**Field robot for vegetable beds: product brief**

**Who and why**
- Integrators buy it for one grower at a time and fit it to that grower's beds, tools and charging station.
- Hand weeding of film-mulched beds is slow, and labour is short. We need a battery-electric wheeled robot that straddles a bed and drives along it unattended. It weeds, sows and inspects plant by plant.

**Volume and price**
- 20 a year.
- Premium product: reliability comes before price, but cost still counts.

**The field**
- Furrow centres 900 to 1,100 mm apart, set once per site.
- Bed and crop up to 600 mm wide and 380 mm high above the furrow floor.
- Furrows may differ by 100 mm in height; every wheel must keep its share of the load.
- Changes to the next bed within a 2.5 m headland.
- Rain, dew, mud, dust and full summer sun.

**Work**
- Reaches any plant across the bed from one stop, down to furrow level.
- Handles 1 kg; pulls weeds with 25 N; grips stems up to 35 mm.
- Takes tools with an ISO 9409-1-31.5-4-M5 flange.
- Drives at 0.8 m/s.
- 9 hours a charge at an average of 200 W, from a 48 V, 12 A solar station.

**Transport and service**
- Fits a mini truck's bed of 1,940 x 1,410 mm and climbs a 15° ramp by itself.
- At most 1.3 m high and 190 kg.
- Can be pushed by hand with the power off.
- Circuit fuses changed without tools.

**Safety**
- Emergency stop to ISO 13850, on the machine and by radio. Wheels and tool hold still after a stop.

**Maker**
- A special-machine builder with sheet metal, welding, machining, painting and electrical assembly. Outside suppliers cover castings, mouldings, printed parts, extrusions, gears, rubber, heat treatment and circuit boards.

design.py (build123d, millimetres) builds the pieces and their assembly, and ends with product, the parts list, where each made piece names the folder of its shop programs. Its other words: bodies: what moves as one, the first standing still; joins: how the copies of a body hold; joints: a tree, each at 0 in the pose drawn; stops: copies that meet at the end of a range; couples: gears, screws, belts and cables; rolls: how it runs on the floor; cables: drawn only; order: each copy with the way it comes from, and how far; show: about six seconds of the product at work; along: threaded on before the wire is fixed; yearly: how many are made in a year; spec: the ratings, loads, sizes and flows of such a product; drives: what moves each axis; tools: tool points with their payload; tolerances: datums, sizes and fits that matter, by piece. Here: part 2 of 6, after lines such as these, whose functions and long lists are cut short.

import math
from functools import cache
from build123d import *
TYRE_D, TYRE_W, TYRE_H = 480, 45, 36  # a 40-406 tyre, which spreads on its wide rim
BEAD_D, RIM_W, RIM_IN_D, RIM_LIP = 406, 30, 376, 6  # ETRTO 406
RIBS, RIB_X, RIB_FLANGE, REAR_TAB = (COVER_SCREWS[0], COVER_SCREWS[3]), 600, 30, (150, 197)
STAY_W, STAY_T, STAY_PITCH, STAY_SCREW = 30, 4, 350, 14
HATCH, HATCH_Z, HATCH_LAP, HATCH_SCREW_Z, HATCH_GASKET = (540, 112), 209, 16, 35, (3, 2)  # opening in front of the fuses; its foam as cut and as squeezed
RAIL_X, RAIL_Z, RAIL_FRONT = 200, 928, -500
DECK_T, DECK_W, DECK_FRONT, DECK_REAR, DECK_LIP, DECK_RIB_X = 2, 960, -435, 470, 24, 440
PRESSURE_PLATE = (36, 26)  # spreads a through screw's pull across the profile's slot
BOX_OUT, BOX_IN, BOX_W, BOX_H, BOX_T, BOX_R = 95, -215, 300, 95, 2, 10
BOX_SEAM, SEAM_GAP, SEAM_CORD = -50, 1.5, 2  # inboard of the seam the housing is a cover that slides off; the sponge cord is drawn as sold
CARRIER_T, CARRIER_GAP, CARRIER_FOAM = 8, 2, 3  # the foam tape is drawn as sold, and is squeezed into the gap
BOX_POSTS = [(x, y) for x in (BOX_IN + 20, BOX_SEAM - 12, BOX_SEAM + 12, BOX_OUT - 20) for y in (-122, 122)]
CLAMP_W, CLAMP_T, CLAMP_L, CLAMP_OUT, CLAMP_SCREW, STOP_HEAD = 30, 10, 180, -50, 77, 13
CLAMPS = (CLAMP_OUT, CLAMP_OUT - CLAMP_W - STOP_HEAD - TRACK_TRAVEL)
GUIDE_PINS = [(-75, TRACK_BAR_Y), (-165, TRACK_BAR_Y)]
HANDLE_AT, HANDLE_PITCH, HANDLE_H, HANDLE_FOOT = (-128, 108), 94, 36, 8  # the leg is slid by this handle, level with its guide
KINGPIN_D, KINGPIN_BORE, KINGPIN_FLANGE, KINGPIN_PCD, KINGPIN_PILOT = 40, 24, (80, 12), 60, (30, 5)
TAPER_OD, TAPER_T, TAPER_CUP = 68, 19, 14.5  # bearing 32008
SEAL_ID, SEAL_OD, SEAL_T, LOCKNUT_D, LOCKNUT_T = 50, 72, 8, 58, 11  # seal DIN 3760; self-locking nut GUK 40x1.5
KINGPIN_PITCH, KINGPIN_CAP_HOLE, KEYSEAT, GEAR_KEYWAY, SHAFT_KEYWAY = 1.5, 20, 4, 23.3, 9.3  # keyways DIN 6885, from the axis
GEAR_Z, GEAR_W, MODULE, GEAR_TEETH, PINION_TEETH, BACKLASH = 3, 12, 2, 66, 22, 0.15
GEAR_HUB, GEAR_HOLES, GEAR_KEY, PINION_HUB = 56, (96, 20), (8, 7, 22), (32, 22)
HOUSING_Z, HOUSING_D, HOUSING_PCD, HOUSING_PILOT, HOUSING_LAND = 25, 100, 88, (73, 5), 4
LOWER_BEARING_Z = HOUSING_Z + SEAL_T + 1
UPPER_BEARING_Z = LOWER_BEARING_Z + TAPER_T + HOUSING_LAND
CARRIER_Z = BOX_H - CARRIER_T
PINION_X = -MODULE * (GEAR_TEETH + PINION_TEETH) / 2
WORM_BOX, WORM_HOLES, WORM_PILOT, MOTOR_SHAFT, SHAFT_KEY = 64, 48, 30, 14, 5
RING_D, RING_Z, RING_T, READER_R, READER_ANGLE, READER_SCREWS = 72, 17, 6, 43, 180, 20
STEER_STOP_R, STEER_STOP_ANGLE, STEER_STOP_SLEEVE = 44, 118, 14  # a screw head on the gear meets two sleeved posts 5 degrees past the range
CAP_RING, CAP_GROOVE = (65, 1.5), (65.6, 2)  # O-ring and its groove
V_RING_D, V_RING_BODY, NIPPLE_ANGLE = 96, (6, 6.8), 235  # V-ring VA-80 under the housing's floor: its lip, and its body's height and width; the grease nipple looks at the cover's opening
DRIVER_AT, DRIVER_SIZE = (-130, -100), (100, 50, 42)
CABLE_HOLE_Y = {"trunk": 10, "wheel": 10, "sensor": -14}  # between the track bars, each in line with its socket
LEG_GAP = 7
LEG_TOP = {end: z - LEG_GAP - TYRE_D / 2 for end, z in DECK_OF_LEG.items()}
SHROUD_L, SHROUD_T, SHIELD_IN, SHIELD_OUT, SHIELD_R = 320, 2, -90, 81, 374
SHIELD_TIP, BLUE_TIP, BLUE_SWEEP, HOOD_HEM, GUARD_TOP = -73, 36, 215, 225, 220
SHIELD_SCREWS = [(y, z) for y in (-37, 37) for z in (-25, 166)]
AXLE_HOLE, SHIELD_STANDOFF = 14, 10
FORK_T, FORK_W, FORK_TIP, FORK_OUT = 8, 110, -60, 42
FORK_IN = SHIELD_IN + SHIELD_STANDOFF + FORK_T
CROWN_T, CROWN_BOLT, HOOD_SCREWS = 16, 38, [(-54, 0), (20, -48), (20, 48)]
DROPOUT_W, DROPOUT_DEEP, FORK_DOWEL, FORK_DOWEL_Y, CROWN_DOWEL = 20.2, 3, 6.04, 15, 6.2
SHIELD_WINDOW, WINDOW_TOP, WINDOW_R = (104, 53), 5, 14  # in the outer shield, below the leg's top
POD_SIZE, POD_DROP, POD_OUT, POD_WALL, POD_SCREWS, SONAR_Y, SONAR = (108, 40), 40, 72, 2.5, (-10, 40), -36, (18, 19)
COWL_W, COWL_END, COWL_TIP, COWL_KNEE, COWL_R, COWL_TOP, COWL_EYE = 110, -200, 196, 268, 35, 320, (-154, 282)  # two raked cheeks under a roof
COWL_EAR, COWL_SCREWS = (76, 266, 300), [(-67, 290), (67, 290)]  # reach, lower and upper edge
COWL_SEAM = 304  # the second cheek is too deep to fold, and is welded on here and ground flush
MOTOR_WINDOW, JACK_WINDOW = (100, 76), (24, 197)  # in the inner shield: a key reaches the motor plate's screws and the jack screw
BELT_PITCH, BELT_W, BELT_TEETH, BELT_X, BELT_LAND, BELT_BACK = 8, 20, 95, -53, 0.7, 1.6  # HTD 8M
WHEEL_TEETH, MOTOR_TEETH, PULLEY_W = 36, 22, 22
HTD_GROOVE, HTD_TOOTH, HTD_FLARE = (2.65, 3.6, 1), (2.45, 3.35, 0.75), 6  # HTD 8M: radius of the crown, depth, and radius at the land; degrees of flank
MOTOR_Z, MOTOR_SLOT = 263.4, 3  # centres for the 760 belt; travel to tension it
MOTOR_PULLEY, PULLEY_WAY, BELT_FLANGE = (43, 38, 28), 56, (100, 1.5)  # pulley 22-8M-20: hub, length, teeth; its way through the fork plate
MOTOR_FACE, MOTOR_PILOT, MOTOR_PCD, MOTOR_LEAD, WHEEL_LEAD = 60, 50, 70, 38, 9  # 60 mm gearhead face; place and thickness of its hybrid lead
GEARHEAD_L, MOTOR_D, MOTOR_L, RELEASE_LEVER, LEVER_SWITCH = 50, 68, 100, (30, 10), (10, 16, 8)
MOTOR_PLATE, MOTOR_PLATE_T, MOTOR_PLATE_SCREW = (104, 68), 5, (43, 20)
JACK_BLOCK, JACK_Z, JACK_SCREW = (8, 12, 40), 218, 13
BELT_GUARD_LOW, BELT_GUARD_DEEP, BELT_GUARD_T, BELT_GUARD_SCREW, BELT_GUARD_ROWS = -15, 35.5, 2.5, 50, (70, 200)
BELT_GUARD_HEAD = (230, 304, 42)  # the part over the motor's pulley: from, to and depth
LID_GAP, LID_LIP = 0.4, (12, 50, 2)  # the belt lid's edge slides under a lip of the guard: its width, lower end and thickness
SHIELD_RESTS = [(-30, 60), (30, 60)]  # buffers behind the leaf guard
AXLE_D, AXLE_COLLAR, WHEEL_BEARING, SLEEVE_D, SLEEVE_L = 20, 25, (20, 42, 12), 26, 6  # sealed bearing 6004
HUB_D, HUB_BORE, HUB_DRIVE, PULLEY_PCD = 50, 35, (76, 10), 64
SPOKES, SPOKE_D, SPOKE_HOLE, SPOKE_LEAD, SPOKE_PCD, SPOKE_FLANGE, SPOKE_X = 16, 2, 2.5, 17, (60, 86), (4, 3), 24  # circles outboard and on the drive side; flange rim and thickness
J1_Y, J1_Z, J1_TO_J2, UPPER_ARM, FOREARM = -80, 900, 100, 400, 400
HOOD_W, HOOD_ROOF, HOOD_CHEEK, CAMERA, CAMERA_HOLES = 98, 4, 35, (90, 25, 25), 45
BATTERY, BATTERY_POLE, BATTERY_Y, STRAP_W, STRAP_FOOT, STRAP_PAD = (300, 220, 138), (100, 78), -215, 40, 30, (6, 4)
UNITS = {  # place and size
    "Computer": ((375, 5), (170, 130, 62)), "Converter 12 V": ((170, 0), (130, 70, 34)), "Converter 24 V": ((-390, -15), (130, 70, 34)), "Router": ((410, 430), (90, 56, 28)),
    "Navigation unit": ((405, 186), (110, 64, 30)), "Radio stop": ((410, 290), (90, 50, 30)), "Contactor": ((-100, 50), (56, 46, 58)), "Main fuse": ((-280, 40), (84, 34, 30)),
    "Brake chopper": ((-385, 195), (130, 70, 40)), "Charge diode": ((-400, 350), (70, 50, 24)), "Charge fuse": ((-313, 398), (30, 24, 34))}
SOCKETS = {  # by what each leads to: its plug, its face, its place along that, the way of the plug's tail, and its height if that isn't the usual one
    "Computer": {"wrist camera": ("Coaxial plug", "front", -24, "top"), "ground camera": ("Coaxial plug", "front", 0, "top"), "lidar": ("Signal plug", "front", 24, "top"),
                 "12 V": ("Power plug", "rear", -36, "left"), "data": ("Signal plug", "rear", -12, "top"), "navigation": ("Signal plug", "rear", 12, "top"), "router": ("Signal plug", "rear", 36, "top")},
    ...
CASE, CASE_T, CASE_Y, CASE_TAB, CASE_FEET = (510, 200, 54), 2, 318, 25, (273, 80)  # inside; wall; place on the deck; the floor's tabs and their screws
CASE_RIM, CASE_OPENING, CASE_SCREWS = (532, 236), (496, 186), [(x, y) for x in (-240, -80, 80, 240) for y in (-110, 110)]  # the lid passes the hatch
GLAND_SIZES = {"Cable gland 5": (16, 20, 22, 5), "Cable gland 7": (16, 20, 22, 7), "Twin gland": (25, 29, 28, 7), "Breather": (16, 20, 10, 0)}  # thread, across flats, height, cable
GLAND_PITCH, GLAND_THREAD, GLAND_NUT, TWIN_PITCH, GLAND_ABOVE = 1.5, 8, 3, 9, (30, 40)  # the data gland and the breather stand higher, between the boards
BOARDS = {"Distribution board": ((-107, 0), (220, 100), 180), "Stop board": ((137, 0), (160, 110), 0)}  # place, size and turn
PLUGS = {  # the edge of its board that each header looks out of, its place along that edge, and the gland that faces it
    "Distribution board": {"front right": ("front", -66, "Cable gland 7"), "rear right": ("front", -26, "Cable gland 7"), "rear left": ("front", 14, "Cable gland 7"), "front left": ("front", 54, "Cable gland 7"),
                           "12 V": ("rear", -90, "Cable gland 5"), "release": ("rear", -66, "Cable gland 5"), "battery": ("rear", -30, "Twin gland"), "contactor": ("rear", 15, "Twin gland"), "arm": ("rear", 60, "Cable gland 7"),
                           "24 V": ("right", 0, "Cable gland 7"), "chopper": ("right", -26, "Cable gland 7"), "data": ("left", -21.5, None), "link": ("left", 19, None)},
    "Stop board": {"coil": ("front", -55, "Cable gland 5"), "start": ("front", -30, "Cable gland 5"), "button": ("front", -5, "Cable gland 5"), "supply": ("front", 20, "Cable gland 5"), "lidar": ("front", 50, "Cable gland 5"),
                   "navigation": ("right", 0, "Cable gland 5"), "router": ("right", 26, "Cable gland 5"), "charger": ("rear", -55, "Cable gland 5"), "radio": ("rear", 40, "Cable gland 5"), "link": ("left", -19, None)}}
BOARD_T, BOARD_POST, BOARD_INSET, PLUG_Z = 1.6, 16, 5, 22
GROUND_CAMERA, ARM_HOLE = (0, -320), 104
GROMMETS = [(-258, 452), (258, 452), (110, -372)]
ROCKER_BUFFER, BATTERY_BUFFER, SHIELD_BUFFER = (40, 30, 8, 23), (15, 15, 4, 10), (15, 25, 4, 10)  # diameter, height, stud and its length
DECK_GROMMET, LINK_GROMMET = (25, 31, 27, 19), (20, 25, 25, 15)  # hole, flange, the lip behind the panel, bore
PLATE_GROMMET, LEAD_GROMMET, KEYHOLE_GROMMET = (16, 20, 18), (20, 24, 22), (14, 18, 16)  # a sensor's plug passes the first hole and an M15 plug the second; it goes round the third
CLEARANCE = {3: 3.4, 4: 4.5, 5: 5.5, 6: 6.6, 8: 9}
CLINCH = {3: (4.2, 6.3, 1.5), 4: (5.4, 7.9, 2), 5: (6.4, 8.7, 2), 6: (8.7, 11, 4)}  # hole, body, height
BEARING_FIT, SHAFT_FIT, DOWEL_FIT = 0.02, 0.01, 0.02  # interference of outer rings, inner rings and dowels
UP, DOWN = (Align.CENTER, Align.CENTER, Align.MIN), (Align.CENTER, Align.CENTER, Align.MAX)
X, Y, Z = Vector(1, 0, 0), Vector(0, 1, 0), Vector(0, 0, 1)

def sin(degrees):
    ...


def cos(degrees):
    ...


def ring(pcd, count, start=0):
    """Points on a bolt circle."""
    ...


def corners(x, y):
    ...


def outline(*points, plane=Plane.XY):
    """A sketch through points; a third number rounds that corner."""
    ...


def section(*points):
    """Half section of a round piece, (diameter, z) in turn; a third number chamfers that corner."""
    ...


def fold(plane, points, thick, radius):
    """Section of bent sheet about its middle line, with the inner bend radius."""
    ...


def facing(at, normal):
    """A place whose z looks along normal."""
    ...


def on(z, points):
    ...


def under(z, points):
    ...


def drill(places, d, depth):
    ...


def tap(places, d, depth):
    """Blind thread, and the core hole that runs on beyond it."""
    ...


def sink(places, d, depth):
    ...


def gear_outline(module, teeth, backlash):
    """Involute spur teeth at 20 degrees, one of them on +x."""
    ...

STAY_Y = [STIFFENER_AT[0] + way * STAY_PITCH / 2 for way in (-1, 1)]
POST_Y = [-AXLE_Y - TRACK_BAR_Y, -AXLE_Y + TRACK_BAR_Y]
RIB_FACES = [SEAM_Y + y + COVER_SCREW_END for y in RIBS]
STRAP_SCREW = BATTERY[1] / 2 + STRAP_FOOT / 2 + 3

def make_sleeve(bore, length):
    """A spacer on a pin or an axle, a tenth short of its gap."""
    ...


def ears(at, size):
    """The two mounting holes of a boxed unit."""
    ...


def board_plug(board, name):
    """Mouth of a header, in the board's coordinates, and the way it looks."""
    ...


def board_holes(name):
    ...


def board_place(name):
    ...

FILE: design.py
def board_posts(name):
    """The same holes in the control box's floor."""
    return [tuple((board_place(name) * Pos(p)).position)[:2] for p in board_holes(name)]


def on_case(at, way):
    """The place outside the control box's wall that is in line with a point; a hexagon stands on its corner there."""
    reach = CASE[abs(way.Y) > 0.5] / 2 + CASE_T
    return Plane(at + way * (reach - at.dot(way)), x_dir=Z, z_dir=way).location


def header_place(board, name):
    """Mouth of a header in the control box, looking out."""
    at, way = board_plug(board, name)
    return board_place(board) * facing(at + Z * PLUG_Z, way)


def gland_place(board, name):
    mouth = header_place(board, name)
    return on_case(mouth.position, Plane(mouth).z_dir)


def shifted(at, points):
    return [(at[0] + x, at[1] + y) for x, y in points]


RAIL_HOLES = [y + RIB_FLANGE / 2 for y in RIB_FACES] + [BATTERY_Y - STRAP_SCREW, BATTERY_Y + STRAP_SCREW]
DECK_RIB_HOLES = [(way * DECK_RIB_X, y + RIB_FLANGE / 2) for way in (-1, 1) for y in RIB_FACES]
BATTERY_STOPS = [(s * RAIL_X + way * (BATTERY[0] + BATTERY_BUFFER[0]) / 2, BATTERY_Y) for s, way in corners(1, 1)]
DECK_NUTS = DECK_RIB_HOLES + BATTERY_STOPS + shifted((0, CASE_Y), corners(*CASE_FEET)) + [p for unit in UNITS.values() for p in ears(*unit)]
LIP_NUTS = [facing((s * (DECK_W / 2 - DECK_T), y, -STAY_SCREW), -s * X) for s in (-1, 1) for y in STAY_Y]
CAMERA_SCREWS = [(-CAMERA_HOLES / 2, 0), (CAMERA_HOLES / 2, 0)]
DATA_GLAND, BREATHER = (on_case(Vector(GLAND_ABOVE[0], 0, GLAND_ABOVE[1]), way) for way in (-Y, Y))
GLANDS = [(kind, gland_place(board, name)) for board in PLUGS for name, (_, _, kind) in PLUGS[board].items() if kind] + [("Cable gland 5", DATA_GLAND), ("Breather", BREATHER)]


def make_deck():
    """Its top lies on z = 0."""
    side, t = DECK_W / 2 - DECK_T / 2, DECK_T
    with BuildPart() as deck:
        extrude(fold(Plane.XZ.offset(-DECK_FRONT), [(-side, -DECK_LIP), (-side, -t / 2), (side, -t / 2), (side, -DECK_LIP)], t, t), DECK_REAR - DECK_FRONT, dir=Y)
        drill(on(0, [(0, J1_Y)]), ARM_HOLE, t)
        drill(on(0, [(way * RAIL_X, y) for way in (-1, 1) for y in RAIL_HOLES]), CLEARANCE[8], t)
        with BuildSketch():
            with Locations(*[(way * RAIL_X, POST_Y[1]) for way in (-1, 1)]):
                RectangleRounded(PRESSURE_PLATE[0] + 4, PRESSURE_PLATE[1] + 4, 3)
        extrude(amount=-t, mode=Mode.SUBTRACT)
        drill(on(0, DECK_NUTS) + LIP_NUTS, CLINCH[4][0], t)
        drill(on(0, shifted(GROUND_CAMERA, CAMERA_SCREWS)), CLEARANCE[3], t)
        drill(on(0, GROMMETS), DECK_GROMMET[0], t)
    return deck.part


def make_battery_strap():
    t = DECK_T
    side, top = BATTERY[1] / 2 + 0.5 + t / 2, BATTERY[2] + STRAP_PAD[1] + t / 2
    with BuildPart() as strap:
        half = [(side + STRAP_FOOT, t / 2), (side, t / 2), (side, top)]
        extrude(fold(Plane.YZ, half + [(-y, z) for y, z in half[::-1]], t, t), STRAP_W / 2, both=True)
        drill(on(t, [(0, -STRAP_SCREW), (0, STRAP_SCREW)]), CLEARANCE[8], t)
    return strap.part


def make_strap_pad():
    """Drawn as cut; the battery squeezes it by a third."""
    with BuildPart() as pad:
        with BuildSketch():
            RectangleRounded(STRAP_W, BATTERY[1] - 20, 3)
        extrude(amount=STRAP_PAD[0])
    return pad.part


def gland_holes(*ways):
    for kind, place in GLANDS:
        if Plane(place).z_dir in ways:
            drill([place], GLAND_SIZES[kind][0] + 0.2, CASE_T)


def make_control_box():
    """Floor and long walls; the floor runs on past the ends, so that its screws stay outside."""
    (long, wide, high), t = CASE, CASE_T
    side = (wide + t) / 2
    with BuildPart() as box:
        extrude(fold(Plane.YZ, [(-side, high + t), (-side, t / 2), (side, t / 2), (side, high + t)], t, t), long / 2 + t, both=True)
        with BuildSketch():
            RectangleRounded(long + 2 * (t + CASE_TAB), wide - 4 * t, 8)
        extrude(amount=t)
        drill(on(t, corners(*CASE_FEET)), CLEARANCE[4], t)
        drill(on(t, [p for name in BOARDS for p in board_posts(name)]), CLINCH[3][0], t)
        gland_holes(-Y, Y)
    return box.part


def make_box_end():
    """Drawn on the right; the left one has its glands at the same places."""
    (long, wide, high), t = CASE, CASE_T
    with BuildPart() as end:
        extrude(outline((-wide / 2, high + t), (-wide / 2, t, t), (wide / 2, t, t), (wide / 2, high + t), plane=Plane.YZ.offset(long / 2)), t, dir=X)
        gland_holes(X)
    return end.part


def case_frame(thick, hole, opening=None):
    with BuildPart() as frame:
        with BuildSketch():
            RectangleRounded(*CASE_RIM, 8)
            if opening:
                RectangleRounded(*opening, 8, mode=Mode.SUBTRACT)
        extrude(amount=thick)
        drill(on(thick, CASE_SCREWS), hole, thick)
    return frame.part


def make_box_rim():
    """Its nuts lie outside the walls, so that no screw hole leads in."""
    return case_frame(CASE_T, CLINCH[4][0], CASE_OPENING)


def make_box_gasket():
    return case_frame(HATCH_GASKET[0], CLEARANCE[4], CASE_OPENING)


def make_box_lid():
    return case_frame(CASE_T, CLEARANCE[4])


def make_board(name):
    with BuildPart() as board:
        with BuildSketch():
            Rectangle(*BOARDS[name][1])
        extrude(amount=BOARD_T)
        drill(on(BOARD_T, board_holes(name)), 3.2, BOARD_T)
    return board.part


def make_distribution_board():
    return make_board("Distribution board")


def make_stop_board():
    return make_board("Stop board")


# Leg

SHIELD_AXIS = SHIELD_OUT - SHIELD_R
WHEEL_PITCH_R, MOTOR_PITCH_R = (n * BELT_PITCH / 2 / math.pi for n in (WHEEL_TEETH, MOTOR_TEETH))
HUB_IN, HUB_OUT = FORK_IN + SLEEVE_L, FORK_OUT - SLEEVE_L
MOTOR_X = FORK_IN - FORK_T - MOTOR_PLATE_T
MOTOR_PLATE_HOLES = shifted((0, MOTOR_Z), corners(*MOTOR_PLATE_SCREW))
JACK_HOLES = [(-JACK_SCREW, JACK_Z), (JACK_SCREW, JACK_Z)]
BELT_GUARD_SCREWS, BELT_LID_SCREWS = ([(way * BELT_GUARD_SCREW, z) for z in BELT_GUARD_ROWS] for way in (1, -1))
JACK_OUT, SONAR_BACK = -FORK_T - JACK_BLOCK[0] / 2, POD_OUT + 4 - SONAR[1]
AXLE_L = FORK_OUT - FORK_IN + 2 * DROPOUT_DEEP - 0.4


def across(x, points, way=1):
    """Places on a face across the leg, from (y, z)."""
    return [facing((x, y, z), way * X) for y, z in points]


def shield_x(y, radius=SHIELD_R):
    return SHIELD_AXIS + math.sqrt(radius**2 - y**2)


def on_shield(y, z, out=0):
    return facing((shield_x(y), y, z), (shield_x(y) - SHIELD_AXIS, y, 0)) * Pos(0, 0, out)


def tongue(top, tip, sweep, width=SHROUD_L):
    """A plate with straight sides and an elliptical lower end."""
    with BuildSketch(Plane.YZ) as sketch:
        with Locations((0, tip + sweep)):
            Ellipse(width / 2, sweep)
            Rectangle(width, 2 * sweep, align=(Align.CENTER, Align.MIN), mode=Mode.SUBTRACT)
            Rectangle(width, top - tip - sweep, align=(Align.CENTER, Align.MIN))
    return sketch.sketch


def rolled(shape, radius):
    """The part of the shield's cylinder that a sketch covers, seen from the side."""
    reach = SHROUD_L / 2 + 5
    arc = Edge.make_three_point_arc(*[(shield_x(y, radius), y, SHIELD_TIP - 10) for y in (-reach, 0, reach)])
    return (Face.extrude(arc, Z * TYRE_D) & Solid.extrude(shape.face(), X * (SHIELD_OUT + 5))).faces()[0]


def pod_z(end):
    return LEG_TOP[end] - POD_DROP


def make_outer_shield(end):
    """Its window shows the sensor pod and the crown's screws."""
    half, top = SHIELD_WINDOW[0] / 2, LEG_TOP[end] - WINDOW_TOP
    window = outline((-half, top, 2), (-half, top - SHIELD_WINDOW[1], WINDOW_R), (half, top - SHIELD_WINDOW[1], WINDOW_R), (half, top, 2), plane=Plane.YZ)
    with BuildPart() as shield:
        thicken(rolled(tongue(LEG_TOP[end], BLUE_TIP, BLUE_SWEEP), SHIELD_R), SHROUD_T, normal_override=-X)
        extrude(window, SHIELD_OUT + 1, dir=X, mode=Mode.SUBTRACT)
    return shield.part


def make_leaf_guard():
    radius = SHIELD_R - SHROUD_T
    with BuildPart() as guard:
        thicken(rolled(tongue(GUARD_TOP, SHIELD_TIP, SHROUD_L / 2 + 1, SHROUD_L - 2), radius), SHROUD_T, normal_override=-X)
        drill([on_shield(0, 0)], AXLE_HOLE, 6)
    return guard.part


def make_inner_shield(end):
    with BuildPart() as shield:
        extrude(Pos(SHIELD_IN, 0, 0) * tongue(LEG_TOP[end], SHIELD_TIP, SHROUD_L / 2 + 1), SHROUD_T, dir=-X)
        drill(across(SHIELD_IN, [(0, 0)]), AXLE_HOLE, SHROUD_T)
        drill(across(SHIELD_IN, SHIELD_SCREWS), CLEARANCE[5], SHROUD_T)
        with BuildSketch(Plane.YZ.offset(SHIELD_IN)):
            with Locations((0, MOTOR_Z)):
                RectangleRounded(*MOTOR_WINDOW, 6)
                RectangleRounded(JACK_WINDOW[0], MOTOR_Z - JACK_WINDOW[1], 6, align=(Align.CENTER, Align.MAX))
        extrude(amount=-SHROUD_T, mode=Mode.SUBTRACT)
        drill(across(SHIELD_IN, COWL_SCREWS), CLINCH[4][0], SHROUD_T)
    return shield.part


def make_leg_hood(end):
    top, side, inner = LEG_TOP[end] - SHROUD_T / 2, (SHROUD_L - SHROUD_T) / 2, SHIELD_R - SHROUD_T
    edge, flat = shield_x(SHROUD_L / 2, inner), SHROUD_L / 2 - 3 * SHROUD_T
    with BuildPart() as hood:
        extrude(fold(Plane.YZ.offset(SHIELD_IN), [(-side, HOOD_HEM), (-side, top), (side, top), (side, HOOD_HEM)], SHROUD_T, SHROUD_T), edge - SHIELD_IN, dir=X)
        with BuildSketch(Plane.XY.offset(LEG_TOP[end])):  # the top runs out to the rolled shield
            with Locations((SHIELD_AXIS, 0)):
                Circle(inner)
            with Locations((edge, 0)):
                Rectangle(SHIELD_OUT, 2 * flat, align=(Align.MIN, Align.CENTER), mode=Mode.INTERSECT)
        extrude(amount=-SHROUD_T)
        drill(on(LEG_TOP[end], [(0, 0)]), KINGPIN_FLANGE[0] + 2 * V_RING_BODY[0] + 2, SHROUD_T)  # the V-ring passes, and stands on the crown
        drill(on(LEG_TOP[end], HOOD_SCREWS), CLEARANCE[5], SHROUD_T)
    return hood.part


def make_sensor_pod():
    """It stands on the outer fork plate; its origin lies on the wheel's plane, at the pod's height."""
    foot, centred = FORK_OUT + FORK_T, (Align.MIN, Align.CENTER, Align.CENTER)
    deep = POD_OUT - foot
    with BuildPart() as pod:
        with Locations((foot, 0, 0)):
            Box(deep, *POD_SIZE, align=centred)
            fillet(pod.edges().filter_by(Axis.X), 6)
            fillet(pod.faces().sort_by(Axis.X)[-1].edges(), 2)
            Box(deep - POD_WALL, *[side - 2 * POD_WALL for side in POD_SIZE], align=centred, mode=Mode.SUBTRACT)  # hollow, with bosses for the screws and the sensor
        with Locations(*across(foot, [(y, 0) for y in POD_SCREWS])):
            Cylinder(4, deep - 1, align=UP)
        with Locations(*across(POD_OUT - 1, [(SONAR_Y, 0)])):
            Cylinder(SONAR[0] / 2 + POD_WALL, 9, align=DOWN)
        drill(across(POD_OUT, [(SONAR_Y, 0)]), SONAR[0] + 0.2, 10)
        drill(across(foot, [(y, 0) for y in POD_SCREWS], -1), 2.3, 12)
    return pod.part


def cowl_cheek(way):
    """A raked cheek below the seam, with its ear."""
    t, seat, (reach, low, high) = SHROUD_T, SHIELD_IN - SHROUD_T, COWL_EAR
    side, root = way * (COWL_W - t) / 2, seat - 2 * t
    extrude(outline((root, COWL_SEAM), (root, COWL_TIP), (COWL_END, COWL_KNEE, COWL_R), (COWL_END, COWL_SEAM), plane=Plane.XZ.offset(-side)), t / 2, both=True)
    extrude(fold(Plane.XY.offset(low), [(root - t, side), (seat - t / 2, side), (seat - t / 2, way * reach)], t, t), high - low, dir=Z)
    drill([facing((COWL_EYE[0], COWL_W / 2, COWL_EYE[1]), Y)], 5, COWL_W)
    drill(across(seat, COWL_SCREWS), CLEARANCE[4], t)


def make_motor_cowl():
    """Open below and at its end, where a hand reaches the brake's release lever."""
    t = SHROUD_T
    side, roof, root = (COWL_W - t) / 2, COWL_TOP - t / 2, SHIELD_IN - 3 * t
    with BuildPart() as cowl:
        extrude(fold(Plane.YZ.offset(root), [(-side, COWL_SEAM), (-side, roof), (side, roof), (side, COWL_SEAM)], t, t), root - COWL_END, dir=-X)
        cowl_cheek(-1)
    return cowl.part


def make_cowl_cheek():
    with BuildPart() as cheek:
        cowl_cheek(1)
    return cheek.part


def crown_z(end):
    return LEG_TOP[end] - SHROUD_T - CROWN_T / 2


def fork_plate(end):
    """A plate in its own plane, y up, with the face toward the wheel on z = 0."""
    top, half = LEG_TOP[end] - SHROUD_T, FORK_W / 2
    extrude(outline((-half, top), (-half, FORK_TIP + 25, 5), (25 - half, FORK_TIP, 5), (half - 25, FORK_TIP, 5), (half, FORK_TIP + 25, 5), (half, top)), FORK_T, dir=-Z)
    with BuildSketch() as groove:  # dropout for the axle
        with Locations((0, FORK_TIP)):
            SlotCenterToCenter(-2 * FORK_TIP, DROPOUT_W, rotation=90)
    extrude(groove.sketch, DROPOUT_DEEP, dir=-Z, mode=Mode.SUBTRACT)
    drill(on(0, [(0, 0), (-CROWN_BOLT, crown_z(end)), (CROWN_BOLT, crown_z(end))]), CLEARANCE[8], FORK_T)
    drill(on(0, [(FORK_DOWEL_Y, crown_z(end))]), FORK_DOWEL, FORK_T)


def make_inner_fork_plate(end):
    with BuildPart() as plate:
        fork_plate(end)
        with BuildSketch():  # the motor goes in with its pulley on, and slides up to tension the belt
            with Locations((0, MOTOR_Z)):
                SlotCenterToCenter(2 * MOTOR_SLOT, PULLEY_WAY, rotation=90)
                Rectangle(MOTOR_LEAD, WHEEL_LEAD + 1, align=(Align.MIN, Align.CENTER))  # its lead is laid in sideways
            with Locations((MOTOR_LEAD, MOTOR_Z)):
                Circle(KEYHOLE_GROMMET[0] / 2)
        extrude(amount=-FORK_T, mode=Mode.SUBTRACT)
        drill(on(0, SHIELD_SCREWS + MOTOR_PLATE_HOLES), 5, FORK_T)
        drill(on(0, JACK_HOLES), CLEARANCE[4], FORK_T)
        drill(on(0, BELT_GUARD_SCREWS + BELT_LID_SCREWS), CLEARANCE[3], FORK_T)
    return plate.part


def make_motor_plate():
    """The gearhead's face lies on z = 0."""
    (wide, high), notch = MOTOR_PLATE, KEYHOLE_GROMMET[2] / 2 + MOTOR_SLOT
    top = [(wide / 2, high / 2 - 6, 4), (MOTOR_PILOT / 2, high / 2, 20), (-MOTOR_PILOT / 2, high / 2, 20), (-wide / 2, high / 2 - 6, 4)]
    with BuildPart() as plate:
        with BuildSketch():
            add(outline(*top, *[(-x, -y, r) for x, y, r in top]))
            Circle((MOTOR_PILOT + 0.5) / 2, mode=Mode.SUBTRACT)
            with Locations(*corners(*MOTOR_PLATE_SCREW)):
                SlotCenterToCenter(2 * MOTOR_SLOT, CLEARANCE[5], rotation=90, mode=Mode.SUBTRACT)
            with Locations((MOTOR_FACE, 0)):  # the motor's lead passes here
                RectangleRounded(MOTOR_FACE + 1, 2 * notch, 6, mode=Mode.SUBTRACT)
        extrude(amount=MOTOR_PLATE_T)
        sink(on(MOTOR_PLATE_T, ring(MOTOR_PCD, 4, 45)), 5, MOTOR_PLATE_T)
    return plate.part


def make_jack_block():
    """Its screw, along y, pushes the motor plate up."""
    thick, high, _ = JACK_BLOCK
    with BuildPart() as block:
        Box(*JACK_BLOCK)
        drill([facing((0, high / 2, 0), Y)], 4, high)
        drill(across(thick / 2, [(0, -JACK_SCREW), (0, JACK_SCREW)]), 4, thick)
    return block.part


def guard_face(out):
    """Points along the face that guard and lid share, so far outside it."""
    neck, top, deep = BELT_GUARD_HEAD
    shift = out * math.tan(math.radians(22.5))
    return [(BELT_GUARD_DEEP + neck - deep - shift, BELT_GUARD_DEEP + out), (neck - shift, deep + out), (top + min(out, 0), deep + out)]


def guard_shell(screws):
    """Guard and lid as one shell on the inner fork plate, with bosses for these screws; only its lower end is open, for the wheel."""
    for out, mode in ((0, Mode.ADD), (-BELT_GUARD_T, Mode.SUBTRACT)):
        side = [(BELT_GUARD_LOW, 0), (BELT_GUARD_LOW, BELT_GUARD_DEEP + out), *guard_face(out), (BELT_GUARD_HEAD[1] + out, 0)]
        extrude(outline(*side, plane=Plane.YZ), FORK_W / 2 + out, both=True, mode=mode)
    with BuildSketch() as way:  # the hub comes in from below
        with Locations((0, BELT_GUARD_LOW)):
            SlotCenterToCenter(-2 * BELT_GUARD_LOW, HUB_DRIVE[0] + 6, rotation=90)
    extrude(way.sketch, BELT_GUARD_DEEP, dir=Z, mode=Mode.SUBTRACT)
    with Locations(*screws):
        Cylinder(4, BELT_GUARD_DEEP - BELT_GUARD_T, align=UP)


def guard_share(gap, corner):
    """What stays on the fork plate: a spine as far as the motor's lead, and the corner beside the hub."""
    edge, ledge, top = MOTOR_LEAD - gap, HUB_DRIVE[0] / 2 + 3 + gap, BELT_GUARD_HEAD[1] + 1
    return outline((corner, BELT_GUARD_LOW - 1), (FORK_W, BELT_GUARD_LOW - 1), (FORK_W, top), (edge, top), (edge, ledge), (corner, ledge))


def lead_notch():
    drill(on(BELT_GUARD_HEAD[2] + LID_LIP[2] + 1, [(MOTOR_LEAD, MOTOR_Z)]), WHEEL_LEAD + 1, 2 * FORK_T)


def make_belt_guard():
    """The fixed side of the belt's housing; its lip holds the lid's free edge."""
    (wide, low, thick), notch = LID_LIP, WHEEL_LEAD + 1
    lip = lambda out: outline((low, BELT_GUARD_DEEP + out), *guard_face(out), *guard_face(LID_GAP + thick)[::-1], (low, BELT_GUARD_DEEP + LID_GAP + thick), plane=Plane.YZ.offset(MOTOR_LEAD))
    with BuildPart() as guard:
        guard_shell(BELT_GUARD_SCREWS)
        extrude(guard_share(0, HUB_DRIVE[0] / 4), BELT_GUARD_HEAD[2], dir=Z, mode=Mode.INTERSECT)
        extrude(lip(0), wide / 2, dir=X)
        extrude(lip(LID_GAP), wide / 2, dir=-X)
        lead_notch()
        with Locations((MOTOR_LEAD, MOTOR_Z, BELT_GUARD_DEEP)):  # the lead is laid in sideways
            Box(wide, notch, 2 * FORK_T, align=(Align.MAX, Align.CENTER, Align.MIN), mode=Mode.SUBTRACT)
        drill(under(0, BELT_GUARD_SCREWS), 2.3, 10)
    return guard.part


def make_belt_lid():
    """It slides off sideways with wheel and motor in place, and bares both pulleys and both spans."""
    with BuildPart() as lid:
        guard_shell(BELT_LID_SCREWS)
        extrude(guard_share(LID_GAP, 0), BELT_GUARD_HEAD[2], dir=Z, mode=Mode.SUBTRACT)
        lead_notch()
        drill(under(0, BELT_LID_SCREWS), 4, 6)
    return lid.part


def make_outer_fork_plate(end):
    with BuildPart() as plate:
        fork_plate(end)
        drill(on(0, [(-SONAR_Y, pod_z(end))]), PLATE_GROMMET[0], FORK_T)
        drill(on(0, [(-y, pod_z(end)) for y in POD_SCREWS]), CLEARANCE[3], FORK_T)
        drill(on(0, SHIELD_RESTS), SHIELD_BUFFER[2], FORK_T)
    return plate.part


def make_fork_crown():
    """Its top lies on z = 0."""
    with BuildPart() as crown:
        with Locations((FORK_IN, 0, 0)):
            Box(FORK_OUT - FORK_IN, FORK_W, CROWN_T, align=(Align.MIN, Align.CENTER, Align.MAX))
        drill(on(0, [(0, 0)]), KINGPIN_PILOT[0], CROWN_T)
        drill(on(0, ring(KINGPIN_PCD, 4, 45)), CLEARANCE[8], CROWN_T)
        drill(on(0, [(-KINGPIN_PCD / 2, 0)]), CROWN_DOWEL, CROWN_T)
        tap(on(0, HOOD_SCREWS), 5, 8)
        for x, way in ((FORK_IN, -1), (FORK_OUT, 1)):
            tap(across(x, [(-CROWN_BOLT, -CROWN_T / 2), (CROWN_BOLT, -CROWN_T / 2)], way), 8, 19)
            drill(across(x, [(-way * FORK_DOWEL_Y, -CROWN_T / 2)], way), 6 - DOWEL_FIT, 10)
    return crown.part


def spoke_line(k):
    """Elbow and rim end of a spoke, with the wheel's axis along z."""
    side, angle = (-1) ** k, 360 * k / SPOKES
    lead = angle + SPOKE_LEAD * (-1) ** (k // 2)
    return (Vector(SPOKE_PCD[k % 2] / 2 * cos(lead), SPOKE_PCD[k % 2] / 2 * sin(lead), side * (SPOKE_X + (SPOKE_FLANGE[1] + SPOKE_D) / 2)),
            Vector((RIM_IN_D / 2 + 3) * cos(angle), (RIM_IN_D / 2 + 3) * sin(angle), 0))

def make_hub():
    """Along z, which points outboard."""
    od, wide = WHEEL_BEARING[1] - BEARING_FIT, WHEEL_BEARING[2]
    drive = BELT_X + PULLEY_W / 2 + BELT_FLANGE[1]
    flange = lambda z, d, t: [(HUB_D, z), (d, z), (d, z + t), (HUB_D, z + t)]
    with BuildPart() as hub:
        revolve(section((od, HUB_IN, 0.5), (HUB_D, HUB_IN, 0.5), *flange(drive, *HUB_DRIVE), *[p for k in (1, 0) for p in flange((-1) ** k * SPOKE_X - SPOKE_FLANGE[1] / 2, SPOKE_PCD[k] + 2 * SPOKE_FLANGE[0], SPOKE_FLANGE[1])],
                        (HUB_D, HUB_OUT, 0.5), (od, HUB_OUT, 0.5), (od, HUB_OUT - wide), (HUB_BORE, HUB_OUT - wide), (HUB_BORE, HUB_IN + wide), (od, HUB_IN + wide)), Axis.Z)
        drill(under(drive, ring(PULLEY_PCD, 4, 45)), 5, HUB_DRIVE[1])
        drill([Pos(elbow.X, elbow.Y, math.copysign(SPOKE_X, elbow.Z) + SPOKE_FLANGE[1] / 2) for elbow, _ in map(spoke_line, range(SPOKES))], SPOKE_HOLE, SPOKE_FLANGE[1])
    return hub.part


def htd_form(crown, deep, land):
    """A tooth of the belt, or a groove for it, toward -x from a land on x = 0: round crown, flared flanks, and a radius into the land."""
    centre, back = crown - deep, 0.6
    flank = (centre - crown * sin(HTD_FLARE), crown * cos(HTD_FLARE))
    run = -land * (1 - sin(HTD_FLARE))
    knee = (run, flank[1] + (run - flank[0]) * sin(HTD_FLARE) / cos(HTD_FLARE))
    lip = (0, knee[1] + land * cos(HTD_FLARE))
    with BuildSketch() as sketch:
        with BuildLine():
            RadiusArc((-deep, 0), flank, crown)
            Line(flank, knee)
            RadiusArc(knee, lip, -land)
            Polyline(lip, (back, lip[1]), (back, 0))
            mirror(about=Plane.XZ)
        make_face()
    return sketch.sketch


def pulley_teeth(teeth):
    tip, groove = teeth * BELT_PITCH / 2 / math.pi - BELT_LAND, HTD_GROOVE
    sag = tip * (1 - cos(160 / teeth))  # the tip circle falls away so far at the groove's lips
    form = htd_form(groove[0], groove[1] - sag, groove[2])
    with BuildSketch() as sketch:
        Circle(tip)
        with PolarLocations(tip - sag, teeth):
            add(form, mode=Mode.SUBTRACT)
    return sketch.sketch


def make_wheel_pulley():
    with BuildPart() as pulley:
        extrude(pulley_teeth(WHEEL_TEETH), PULLEY_W / 2, both=True)
        drill(on(PULLEY_W / 2, [(0, 0)]), HUB_D + 0.05, PULLEY_W)
        drill(on(PULLEY_W / 2, ring(PULLEY_PCD, 4, 45)), CLEARANCE[5], PULLEY_W)
    return pulley.part


def make_belt_flange():
    d, thick = BELT_FLANGE
    with BuildPart() as flange:
        Cylinder(d / 2, thick, align=UP)
        drill(on(thick, [(0, 0)]), HUB_D + 0.4, thick)
        drill(on(thick, ring(PULLEY_PCD, 4, 45)), CLEARANCE[5], thick)
    return flange.part


def make_axle():
    """Along z, about its middle."""
    end, collar = AXLE_L / 2, (HUB_OUT - HUB_IN) / 2 - WHEEL_BEARING[2] + 0.1
    with BuildPart() as axle:
        revolve(section((0, -end), (AXLE_D, -end, 0.5), (AXLE_D, -collar), (AXLE_COLLAR, -collar), (AXLE_COLLAR, collar), (AXLE_D, collar), (AXLE_D, end, 0.5), (0, end)), Axis.Z)
        tap(on(end, [(0, 0)]) + under(-end, [(0, 0)]), 8, 18)
    return axle.part


def make_axle_sleeve():
    return make_sleeve(AXLE_D, SLEEVE_L)


def make_tyre():
    lip = BEAD_D / 2 + RIM_LIP
    with BuildPart() as tyre:
        with BuildSketch(Plane.XZ):
            with Locations((TYRE_D / 2 - TYRE_H / 2, 0)):
                Ellipse(TYRE_H / 2, TYRE_W / 2)
            Rectangle(2 * lip, TYRE_W, mode=Mode.SUBTRACT)
            with Locations((BEAD_D / 2, 0)):
                Rectangle(RIM_LIP, RIM_W - 5, align=(Align.MIN, Align.CENTER))
        revolve(axis=Axis.Z)
    return tyre.part


def make_rim():
    half, lip = RIM_W / 2, BEAD_D + 2 * RIM_LIP
    with BuildPart() as rim:
        revolve(section((RIM_IN_D, -half, 6), (lip, -half), (lip, 2.5 - half), (BEAD_D, 2.5 - half), (BEAD_D, half - 2.5), (lip, half - 2.5), (lip, half), (RIM_IN_D, half, 6)), Axis.Z)
        seats = [facing(end, end - elbow) for elbow, end in map(spoke_line, range(SPOKES))]
        drill(seats, 4.2, 6)
        drill([seat * Pos(0, 0, 16) for seat in seats], 7, 16)
    return rim.part


def make_spoke(k):
    """A J-bend spoke with its nipple: the elbow at the origin, the head toward -z, the rim toward +x."""
    elbow, end = spoke_line(k)
    run = Vector(math.hypot(end.X - elbow.X, end.Y - elbow.Y), 0, -abs(elbow.Z))
    neck, bend = SPOKE_FLANGE[1] + SPOKE_D / 2, SPOKE_D / 2
    with BuildPart() as spoke:
        with Locations((0, 0, -neck)):
            Cylinder(SPOKE_D, 1.2, align=DOWN)
            Cylinder(bend, neck + 0.9 + bend, align=UP)
        with Locations(facing(run, run - Z * 0.9)):
            Cylinder(bend * 0.95, (run - Z * 0.9).length, align=DOWN)
            Cylinder(2, 10, align=DOWN)
            Cylinder(3, 2, align=UP)
    return spoke.part


def belt_point(run, out=0):
    """Point of the belt's pitch line, or out beyond it: the wheel at the origin, the motor on +x, starting where it leaves the wheel's pulley."""
    slope = math.asin((WHEEL_PITCH_R - MOTOR_PITCH_R) / MOTOR_Z)
    straight, small = MOTOR_Z * math.cos(slope), MOTOR_PITCH_R * (math.pi - 2 * slope)
    legs = [(straight, 0, WHEEL_PITCH_R, 0), (small, MOTOR_Z, MOTOR_PITCH_R, 1), (straight, MOTOR_Z, MOTOR_PITCH_R, 0), (math.inf, 0, WHEEL_PITCH_R, 1)]
    angle = math.pi / 2 - slope
    for length, centre, radius, turns in legs:
        gone = min(run, length)
        angle -= turns * gone / radius
        if run <= length:
            along = gone * (1 - turns)
            return Vector(centre + (radius + out) * math.cos(angle) + along * math.sin(angle), (radius + out) * math.sin(angle) - along * math.cos(angle))
        run -= length


def belt_phase(tooth, centre):
    """Angle at which this tooth of the belt lies in a pulley."""
    p = belt_point((tooth + 0.5) * BELT_PITCH)
    return math.degrees(math.atan2(p.Y, p.X - centre))


def make_belt():
    tooth, runs = htd_form(*HTD_TOOTH), [(k + 0.5) * BELT_PITCH for k in range(BELT_TEETH)]
    with BuildPart() as belt:
        with BuildSketch():
            for out, mode in ((BELT_BACK, Mode.ADD), (-BELT_LAND, Mode.SUBTRACT)):
                add(taper_outline(WHEEL_PITCH_R + out, MOTOR_PITCH_R + out, MOTOR_Z), mode=mode)
            with Locations(*[Plane(belt_point(run, -BELT_LAND), x_dir=belt_point(run, 1) - belt_point(run), z_dir=Z).location for run in runs]):
                add(tooth)
        extrude(amount=BELT_W / 2, both=True)
    return belt.part


def taper_outline(first, second, length):
    """Two circles on the x axis and the tangents between them."""
    lean = math.degrees(math.asin((first - second) / length))
    a, b = (first * sin(lean), first * cos(lean)), (length + second * sin(lean), second * cos(lean))
    with BuildSketch() as sketch:
        with BuildLine():
            Line(a, b)
            ThreePointArc(b, (length + second, 0), (b[0], -b[1]))
            Line((b[0], -b[1]), (a[0], -a[1]))
            ThreePointArc((a[0], -a[1]), (-first, 0), a)
        make_face()
    return sketch.sketch


def keyed_bore(depth):
    """Bore and keyway for the gearmotors' shafts, DIN 6885, down from z = depth."""
    drill(on(depth, [(0, 0)]), MOTOR_SHAFT + 0.02, depth)
    Box(SHAFT_KEYWAY, SHAFT_KEY, depth, align=(Align.MIN, Align.CENTER, Align.MIN), mode=Mode.SUBTRACT)


def make_motor_pulley():
    """Without flanges, so that it draws out of the belt with its motor."""
    hub, long, wide = MOTOR_PULLEY
    with BuildPart() as pulley:
        Cylinder(hub / 2, long, align=UP)
        extrude(Pos(0, 0, long) * pulley_teeth(MOTOR_TEETH), wide, dir=-Z)
        keyed_bore(long)
    return pulley.part


def make_wheel_motor():
    """Its face lies on z = 0, the shaft toward +z."""
    with BuildPart() as motor:
        with BuildSketch():
            RectangleRounded(MOTOR_FACE, MOTOR_FACE, 4)
        extrude(amount=-10)
        revolve(section((18, 3), (MOTOR_PILOT, 3, 0.5), (MOTOR_PILOT, 0), (58, 0), (58, -GEARHEAD_L), (MOTOR_D, -GEARHEAD_L, 2), (MOTOR_D, -85, 2), (62, -85), (62, -MOTOR_L, 2), (0, -MOTOR_L), (0, -20), (18, -20)), Axis.Z)
        with Locations((MOTOR_LEAD - 1, 0, -GEARHEAD_L)):  # the lead's outlet
            Box(14, 16, 22, align=DOWN)
        drill(on(3, [(0, 0)]), 18, 23)
        drill(on(0, ring(MOTOR_PCD, 4, 45)), 5, 10)
    return motor.part


def make_release_lever():
    """Part of the gearmotor: a quarter turn by hand holds its brake off, so that the robot can be pushed without power."""
    long, wide = RELEASE_LEVER
    with BuildPart() as lever:
        Cylinder(6, 8, align=DOWN)
        with BuildSketch(Plane.XY.offset(-4)):
            with Locations((0, long / 2)):
                SlotCenterToCenter(long, wide, rotation=90)
        extrude(amount=-4)
    return lever.part


def make_lever_switch():
    """Part of the gearmotor: the lever holds it closed, and opens the stop circuit as soon as it is turned to free the brake."""
    long, wide = RELEASE_LEVER
    with BuildPart() as switch:
        with Locations((wide / 2 + 1.5, long / 2, 0)):
            Box(*LEVER_SWITCH, align=(Align.MIN, Align.CENTER, Align.MAX))
        with Locations(facing((wide / 2, long / 2, -6), X)):
            Cylinder(1.5, 1.5, align=UP)
    return switch.part


def make_keyed_shaft(shoulder, length):
    """Output of a gearmotor, with its key and the tapped centre hole."""
    with BuildPart() as shaft:
        revolve(section((0, -19.7), (17.6, -19.7), (17.6, shoulder), (MOTOR_SHAFT, shoulder), (MOTOR_SHAFT, shoulder + length, 0.5), (0, shoulder + length)), Axis.Z)
        with Locations((MOTOR_SHAFT / 2 - 1, 0, shoulder + 1)):
            Box(3, SHAFT_KEY - 0.02, length - 2, align=(Align.MIN, Align.CENTER, Align.MIN))
        drill(on(shoulder + length, [(0, 0)]), 5, 13)
    return shaft.part


# Steering unit

CROWN_TOP = -LEG_GAP - SHROUD_T
LOCKNUT_Z = UPPER_BEARING_Z + TAPER_T
KINGPIN_TOP = LOCKNUT_Z + LOCKNUT_T + 2  # the thread runs on through the nut's locking ring
KEY_Z = GEAR_Z + 4
READER_HOLES = [(READER_R * cos(READER_ANGLE + way * READER_SCREWS), READER_R * sin(READER_ANGLE + way * READER_SCREWS)) for way in (-1, 1)]
WORM_SCREWS = [(PINION_X + x, y) for x, y in corners(WORM_HOLES / 2, WORM_HOLES / 2)]
CLAMP_HOLES = [(x, way * CLAMP_SCREW) for x in CLAMPS for way in (-1, 1)]
STEER_STOPS = [(STEER_STOP_R * cos(STEER_STOP_ANGLE), way * STEER_STOP_R * sin(STEER_STOP_ANGLE)) for way in (-1, 1)]
CABLE_HOLES = {lead: (DRIVER_AT[0] + SOCKETS["Corner controller"][lead][2], y) for lead, y in CABLE_HOLE_Y.items()}
CAP_LOW, CAP_RECESS, CAP_ROOF = CARRIER_Z, LOCKNUT_D + 2, KINGPIN_TOP + 1  # the cap is hollow over the nut and the kingpin's end
CAP_RING_Z, CAP_SPOUT = CAP_LOW + 2.5, (KINGPIN_BORE - 1, 7)
HANDLE_SCREWS = shifted(HANDLE_AT, [(-HANDLE_PITCH / 2, 0), (HANDLE_PITCH / 2, 0)])
NIPPLE = Rot(0, 0, NIPPLE_ANGLE) * facing((HOUSING_D / 2, 0, UPPER_BEARING_Z - HOUSING_LAND / 2), X)


def make_tray(seam, end):
    """Floor and side walls from the seam, and one end wall; the reliefs at its corners drain it."""
    half, t, way = BOX_W / 2, BOX_T, math.copysign(1, end - seam)
    walls = fold(Plane.YZ.offset(seam), [(t / 2 - half, BOX_H), (t / 2 - half, t / 2), (half - t / 2, t / 2), (half - t / 2, BOX_H)], t, BOX_R)
    with BuildPart() as tray:
        extrude(walls, abs(end - seam) - 2 * t, dir=way * X)
        extrude(fold(Plane.XZ, [(end - way * t / 2, BOX_H), (end - way * t / 2, t / 2), (end - way * 20, t / 2)], t, t), half - BOX_R - 2 * t, both=True)
        extrude(outline((-half, BOX_H), (-half, 3 * t, BOX_R - 1), (half, 3 * t, BOX_R - 1), (half, BOX_H), plane=Plane.YZ.offset(end)), t, dir=-way * X)  # the end wall covers the corners
        with Locations(*[((seam + end - way * (t + 0.4)) / 2, side * (half - t / 2), BOX_R + 2 * t) for side in (-1, 1)]):
            Box(abs(end - seam) - t - 0.4, t, BOX_H - BOX_R - 2 * t, align=UP)
        drill(on(t, [(0, 0)]), KINGPIN_FLANGE[0] + 3, t)
        drill(on(t, BOX_POSTS), CLEARANCE[5], t)
    return tray.part


def make_leg_housing():
    return make_tray(BOX_SEAM, BOX_OUT)


def make_housing_cover():
    return make_tray(BOX_SEAM - SEAM_GAP, BOX_IN)


def make_seam_cord():
    side = (BOX_W - BOX_T) / 2
    with BuildPart() as cord:
        extrude(fold(Plane.YZ.offset(BOX_SEAM), [(-side, BOX_H), (-side, BOX_T / 2), (side, BOX_T / 2), (side, BOX_H)], BOX_T, BOX_R), SEAM_CORD, dir=-X)
    return cord.part


def make_v_ring():
    """It turns with the kingpin; it is stretched over the flange with its back on the crown, at its fitted width of 9, and its lip is drawn a little into the housing's floor, on which it runs."""
    bore = KINGPIN_FLANGE[0] - 1.8
    rim, root = bore + 2 * V_RING_BODY[0], CROWN_TOP + V_RING_BODY[1]
    with BuildPart() as seal:
        revolve(section((bore, CROWN_TOP), (rim, CROWN_TOP), (rim, -3.8), (bore + 7, -3.4), (V_RING_D, -0.6), (V_RING_D, 0.7), (V_RING_D - 3, 0.7), (bore, root)), Axis.Z)
    return seal.part


def carrier_outline(grow=0):
    inset = BOX_T + CARRIER_GAP - grow
    with BuildSketch() as sketch:
        RectangleRounded(BOX_OUT - BOX_IN - 2 * inset, BOX_W - 2 * inset, 2 + grow)
    return Pos((BOX_IN + BOX_OUT) / 2, 0, CARRIER_Z) * sketch.sketch


def make_carrier_seal():
    with BuildPart() as tape:
        extrude(carrier_outline(CARRIER_FOAM), CARRIER_T)
        extrude(carrier_outline(), CARRIER_T, mode=Mode.SUBTRACT)
    return tape.part


def make_carrier_plate():
    with BuildPart() as plate:
        extrude(carrier_outline(), CARRIER_T)
        drill(on(BOX_H, [(0, 0)]), HOUSING_PILOT[0], CARRIER_T)
        drill(on(BOX_H, [(PINION_X, 0)]), WORM_PILOT, CARRIER_T)
        sink(on(BOX_H, ring(HOUSING_PCD, 6, 30)), 6, CARRIER_T)
        sink(on(BOX_H, WORM_SCREWS), 5, CARRIER_T)
        drill(on(BOX_H, CLAMP_HOLES), CLINCH[6][0], CARRIER_T)
        drill(on(BOX_H, GUIDE_PINS), 8 - DOWEL_FIT, CARRIER_T)
        drill(on(BOX_H, BOX_POSTS), 5, CARRIER_T)
        drill(on(BOX_H, ears(DRIVER_AT, DRIVER_SIZE)), 4, CARRIER_T)
        drill(on(BOX_H, [CABLE_HOLES["trunk"], CABLE_HOLES["wheel"]]), LEAD_GROMMET[0], CARRIER_T)
        drill(on(BOX_H, [CABLE_HOLES["sensor"]]), PLATE_GROMMET[0], CARRIER_T)
        drill(on(BOX_H, HANDLE_SCREWS), 6, CARRIER_T)
    return plate.part


def make_clamp_bar():
    with BuildPart() as bar:
        with BuildSketch():
            RectangleRounded(CLAMP_W, CLAMP_L, 4)
        extrude(amount=CLAMP_T)
        drill(on(CLAMP_T, [(0, -CLAMP_SCREW), (0, CLAMP_SCREW)]), 7.5, CLAMP_T)
    return bar.part


def make_bearing_housing():
    lower, upper, top, land, seat = LOWER_BEARING_Z + TAPER_T, UPPER_BEARING_Z, CARRIER_Z + HOUSING_PILOT[1], TAPER_OD - 7, TAPER_OD - BEARING_FIT
    with BuildPart() as housing:
        revolve(section((SEAL_OD, HOUSING_Z, 0.8), (HOUSING_D, HOUSING_Z, 0.5), (HOUSING_D, CARRIER_Z, 0.5), (HOUSING_PILOT[0] - 0.03, CARRIER_Z), (HOUSING_PILOT[0] - 0.03, top, 0.5), (seat, top, 0.5),
                        (seat, upper), (land, upper), (land, lower), (seat, lower), (seat, HOUSING_Z + SEAL_T, 0.5), (SEAL_OD, HOUSING_Z + SEAL_T)), Axis.Z)
        tap(on(CARRIER_Z, ring(HOUSING_PCD, 6, 30)), 6, 14)
        tap(under(HOUSING_Z, READER_HOLES), 3, 7)
        tap(under(HOUSING_Z, STEER_STOPS), 6, 14)
        tap([NIPPLE], 6, 8)
        drill([NIPPLE], 3, HOUSING_D / 4)
    return housing.part


def make_kingpin():
    flange, thick = KINGPIN_FLANGE
    foot, top, pilot = CROWN_TOP - KINGPIN_PILOT[1], KINGPIN_TOP, KINGPIN_PILOT[0] - 0.03
    with BuildPart() as pin:
        revolve(section((KINGPIN_BORE, foot, 1), (pilot, foot, 0.5), (pilot, CROWN_TOP), (flange, CROWN_TOP, 0.5), (flange, GEAR_Z, 0.5), (KINGPIN_D, GEAR_Z),
                        (KINGPIN_D, LOCKNUT_Z - 4), (KINGPIN_D - 2.4, LOCKNUT_Z - 4), (KINGPIN_D - 2.4, LOCKNUT_Z - 1), (KINGPIN_D, LOCKNUT_Z - 1), (KINGPIN_D, top, 1), (KINGPIN_BORE, top, 1)), Axis.Z)
        drill(on(GEAR_Z, ring(KINGPIN_PCD, 4, 45)), 8, thick)
        drill(on(GEAR_Z, [(-KINGPIN_PCD / 2, 0)]), 6 - DOWEL_FIT, thick)
        with BuildSketch(Plane.YZ.offset(KINGPIN_D / 2 - KEYSEAT)):  # keyseat DIN 6885
            with Locations((0, KEY_Z + GEAR_KEY[2] / 2)):
                SlotOverall(GEAR_KEY[2], GEAR_KEY[0], rotation=90)
        extrude(amount=5, mode=Mode.SUBTRACT)
    return pin.part


def make_steering_gear(stock=0):
    """The seal runs on its hub, which is ground before it is plated."""
    top, land = GEAR_Z + GEAR_W, SEAL_ID + stock
    with BuildPart() as gear:
        extrude(Pos(0, 0, GEAR_Z) * gear_outline(MODULE, GEAR_TEETH, BACKLASH), GEAR_W, dir=Z)
        revolve(section((0, top), (GEAR_HUB, top), (GEAR_HUB, RING_Z), (land, RING_Z), (land, LOWER_BEARING_Z, 0.8), (0, LOWER_BEARING_Z)), Axis.Z)
        revolve(section((0, GEAR_Z), (KINGPIN_D + 2, GEAR_Z), (KINGPIN_D + 0.07, GEAR_Z + 1), (KINGPIN_D + 0.07, LOWER_BEARING_Z), (0, LOWER_BEARING_Z)), Axis.Z, mode=Mode.SUBTRACT)
        with Locations((0, 0, GEAR_Z)):
            Box(GEAR_KEYWAY, GEAR_KEY[0], LOWER_BEARING_Z, align=(Align.MIN, Align.CENTER, Align.MIN), mode=Mode.SUBTRACT)
        drill(on(top, ring(GEAR_HOLES[0], 6, 30)), GEAR_HOLES[1], GEAR_W)
        drill(on(top, [(STEER_STOP_R, 0)]), 8, GEAR_W)
    return gear.part


def make_steering_pinion():
    with BuildPart() as pinion:
        extrude(gear_outline(MODULE, PINION_TEETH, BACKLASH), GEAR_W + 1, dir=Z)
        Cylinder(PINION_HUB[0] / 2, PINION_HUB[1], align=UP)
        keyed_bore(PINION_HUB[1])
        drill([facing((PINION_HUB[0] / 2, 0, PINION_HUB[1] - 4.5), X)], 4, PINION_HUB[0] / 2)
    return pinion.part


def make_kingpin_cap():
    """Its spout leads what runs down the cables past the bearings, into the kingpin; the track bars keep it down."""
    (spout, long), spigot, rim, seat, (floor, wide) = CAP_SPOUT, TAPER_OD - 0.2, HOUSING_PILOT[0] - 1, CARRIER_Z + HOUSING_PILOT[1], CAP_GROOVE
    groove = [(spigot, CAP_RING_Z - wide / 2), (floor, CAP_RING_Z - wide / 2), (floor, CAP_RING_Z + wide / 2), (spigot, CAP_RING_Z + wide / 2)]
    with BuildPart() as cap:
        revolve(section((KINGPIN_CAP_HOLE, CAP_LOW - long, 0.5), (spout, CAP_LOW - long, 0.3), (spout, CAP_ROOF), (CAP_RECESS, CAP_ROOF), (CAP_RECESS, CAP_LOW), (spigot, CAP_LOW, 0.5), *groove,
                        (spigot, seat), (rim, seat), (rim, BOX_H - 0.5, 0.5), (KINGPIN_CAP_HOLE, BOX_H - 0.5, 1)), Axis.Z)
    return cap.part


def make_taper_cup():
    """Its back lies on z = 0, the cone's back at z = TAPER_T."""
    with BuildPart() as cup:
        revolve(section((57, 0), (TAPER_OD, 0, 0.8), (TAPER_OD, TAPER_CUP, 0.3), (64.2, TAPER_CUP)), Axis.Z)
    return cup.part


def make_taper_cone():
    with BuildPart() as cone:
        revolve(section((KINGPIN_D, 0, 0.5), (47, 0), (47, 2), (57.9, 2), (64.1, TAPER_CUP), (61, 16), (53, 16), (53, TAPER_T), (KINGPIN_D, TAPER_T, 0.8)), Axis.Z)
    return cone.part


def make_locknut():
    with BuildPart() as nut:
        revolve(section((KINGPIN_D, 0), (50, 0), (LOCKNUT_D, 2.3), (LOCKNUT_D, LOCKNUT_T, 0.5), (KINGPIN_D, LOCKNUT_T)), Axis.Z)
        with PolarLocations(LOCKNUT_D / 2, 4):
            Box(5, 6, 2 * LOCKNUT_T, mode=Mode.SUBTRACT)
    return nut.part


def make_kingpin_seal():
    with BuildPart() as seal:
        revolve(section((SEAL_ID + 4, 0), (SEAL_OD, 0, 0.3), (SEAL_OD, SEAL_T, 0.5), (SEAL_OD - 4, SEAL_T), (SEAL_OD - 4, 2), (SEAL_ID + 7, 2), (SEAL_ID + 4, 6), (SEAL_ID, 5)), Axis.Z)
    return seal.part


def make_key():
    with BuildPart() as key:
        with BuildSketch():
            SlotOverall(GEAR_KEY[2] - 0.1, GEAR_KEY[0] - 0.02, rotation=90)
        extrude(amount=GEAR_KEY[1])
    return key.part


def make_encoder_reader():
    with BuildPart() as reader:
        with Locations(Rot(0, 0, READER_ANGLE) * Pos(READER_R, 0, HOUSING_Z)):
            Box(18, 38, HOUSING_Z - RING_Z - 2, align=DOWN)
        Cylinder(RING_D / 2 + 0.4, 2 * HOUSING_Z, mode=Mode.SUBTRACT)
        drill(on(HOUSING_Z, READER_HOLES), CLEARANCE[3], 8)
    return reader.part
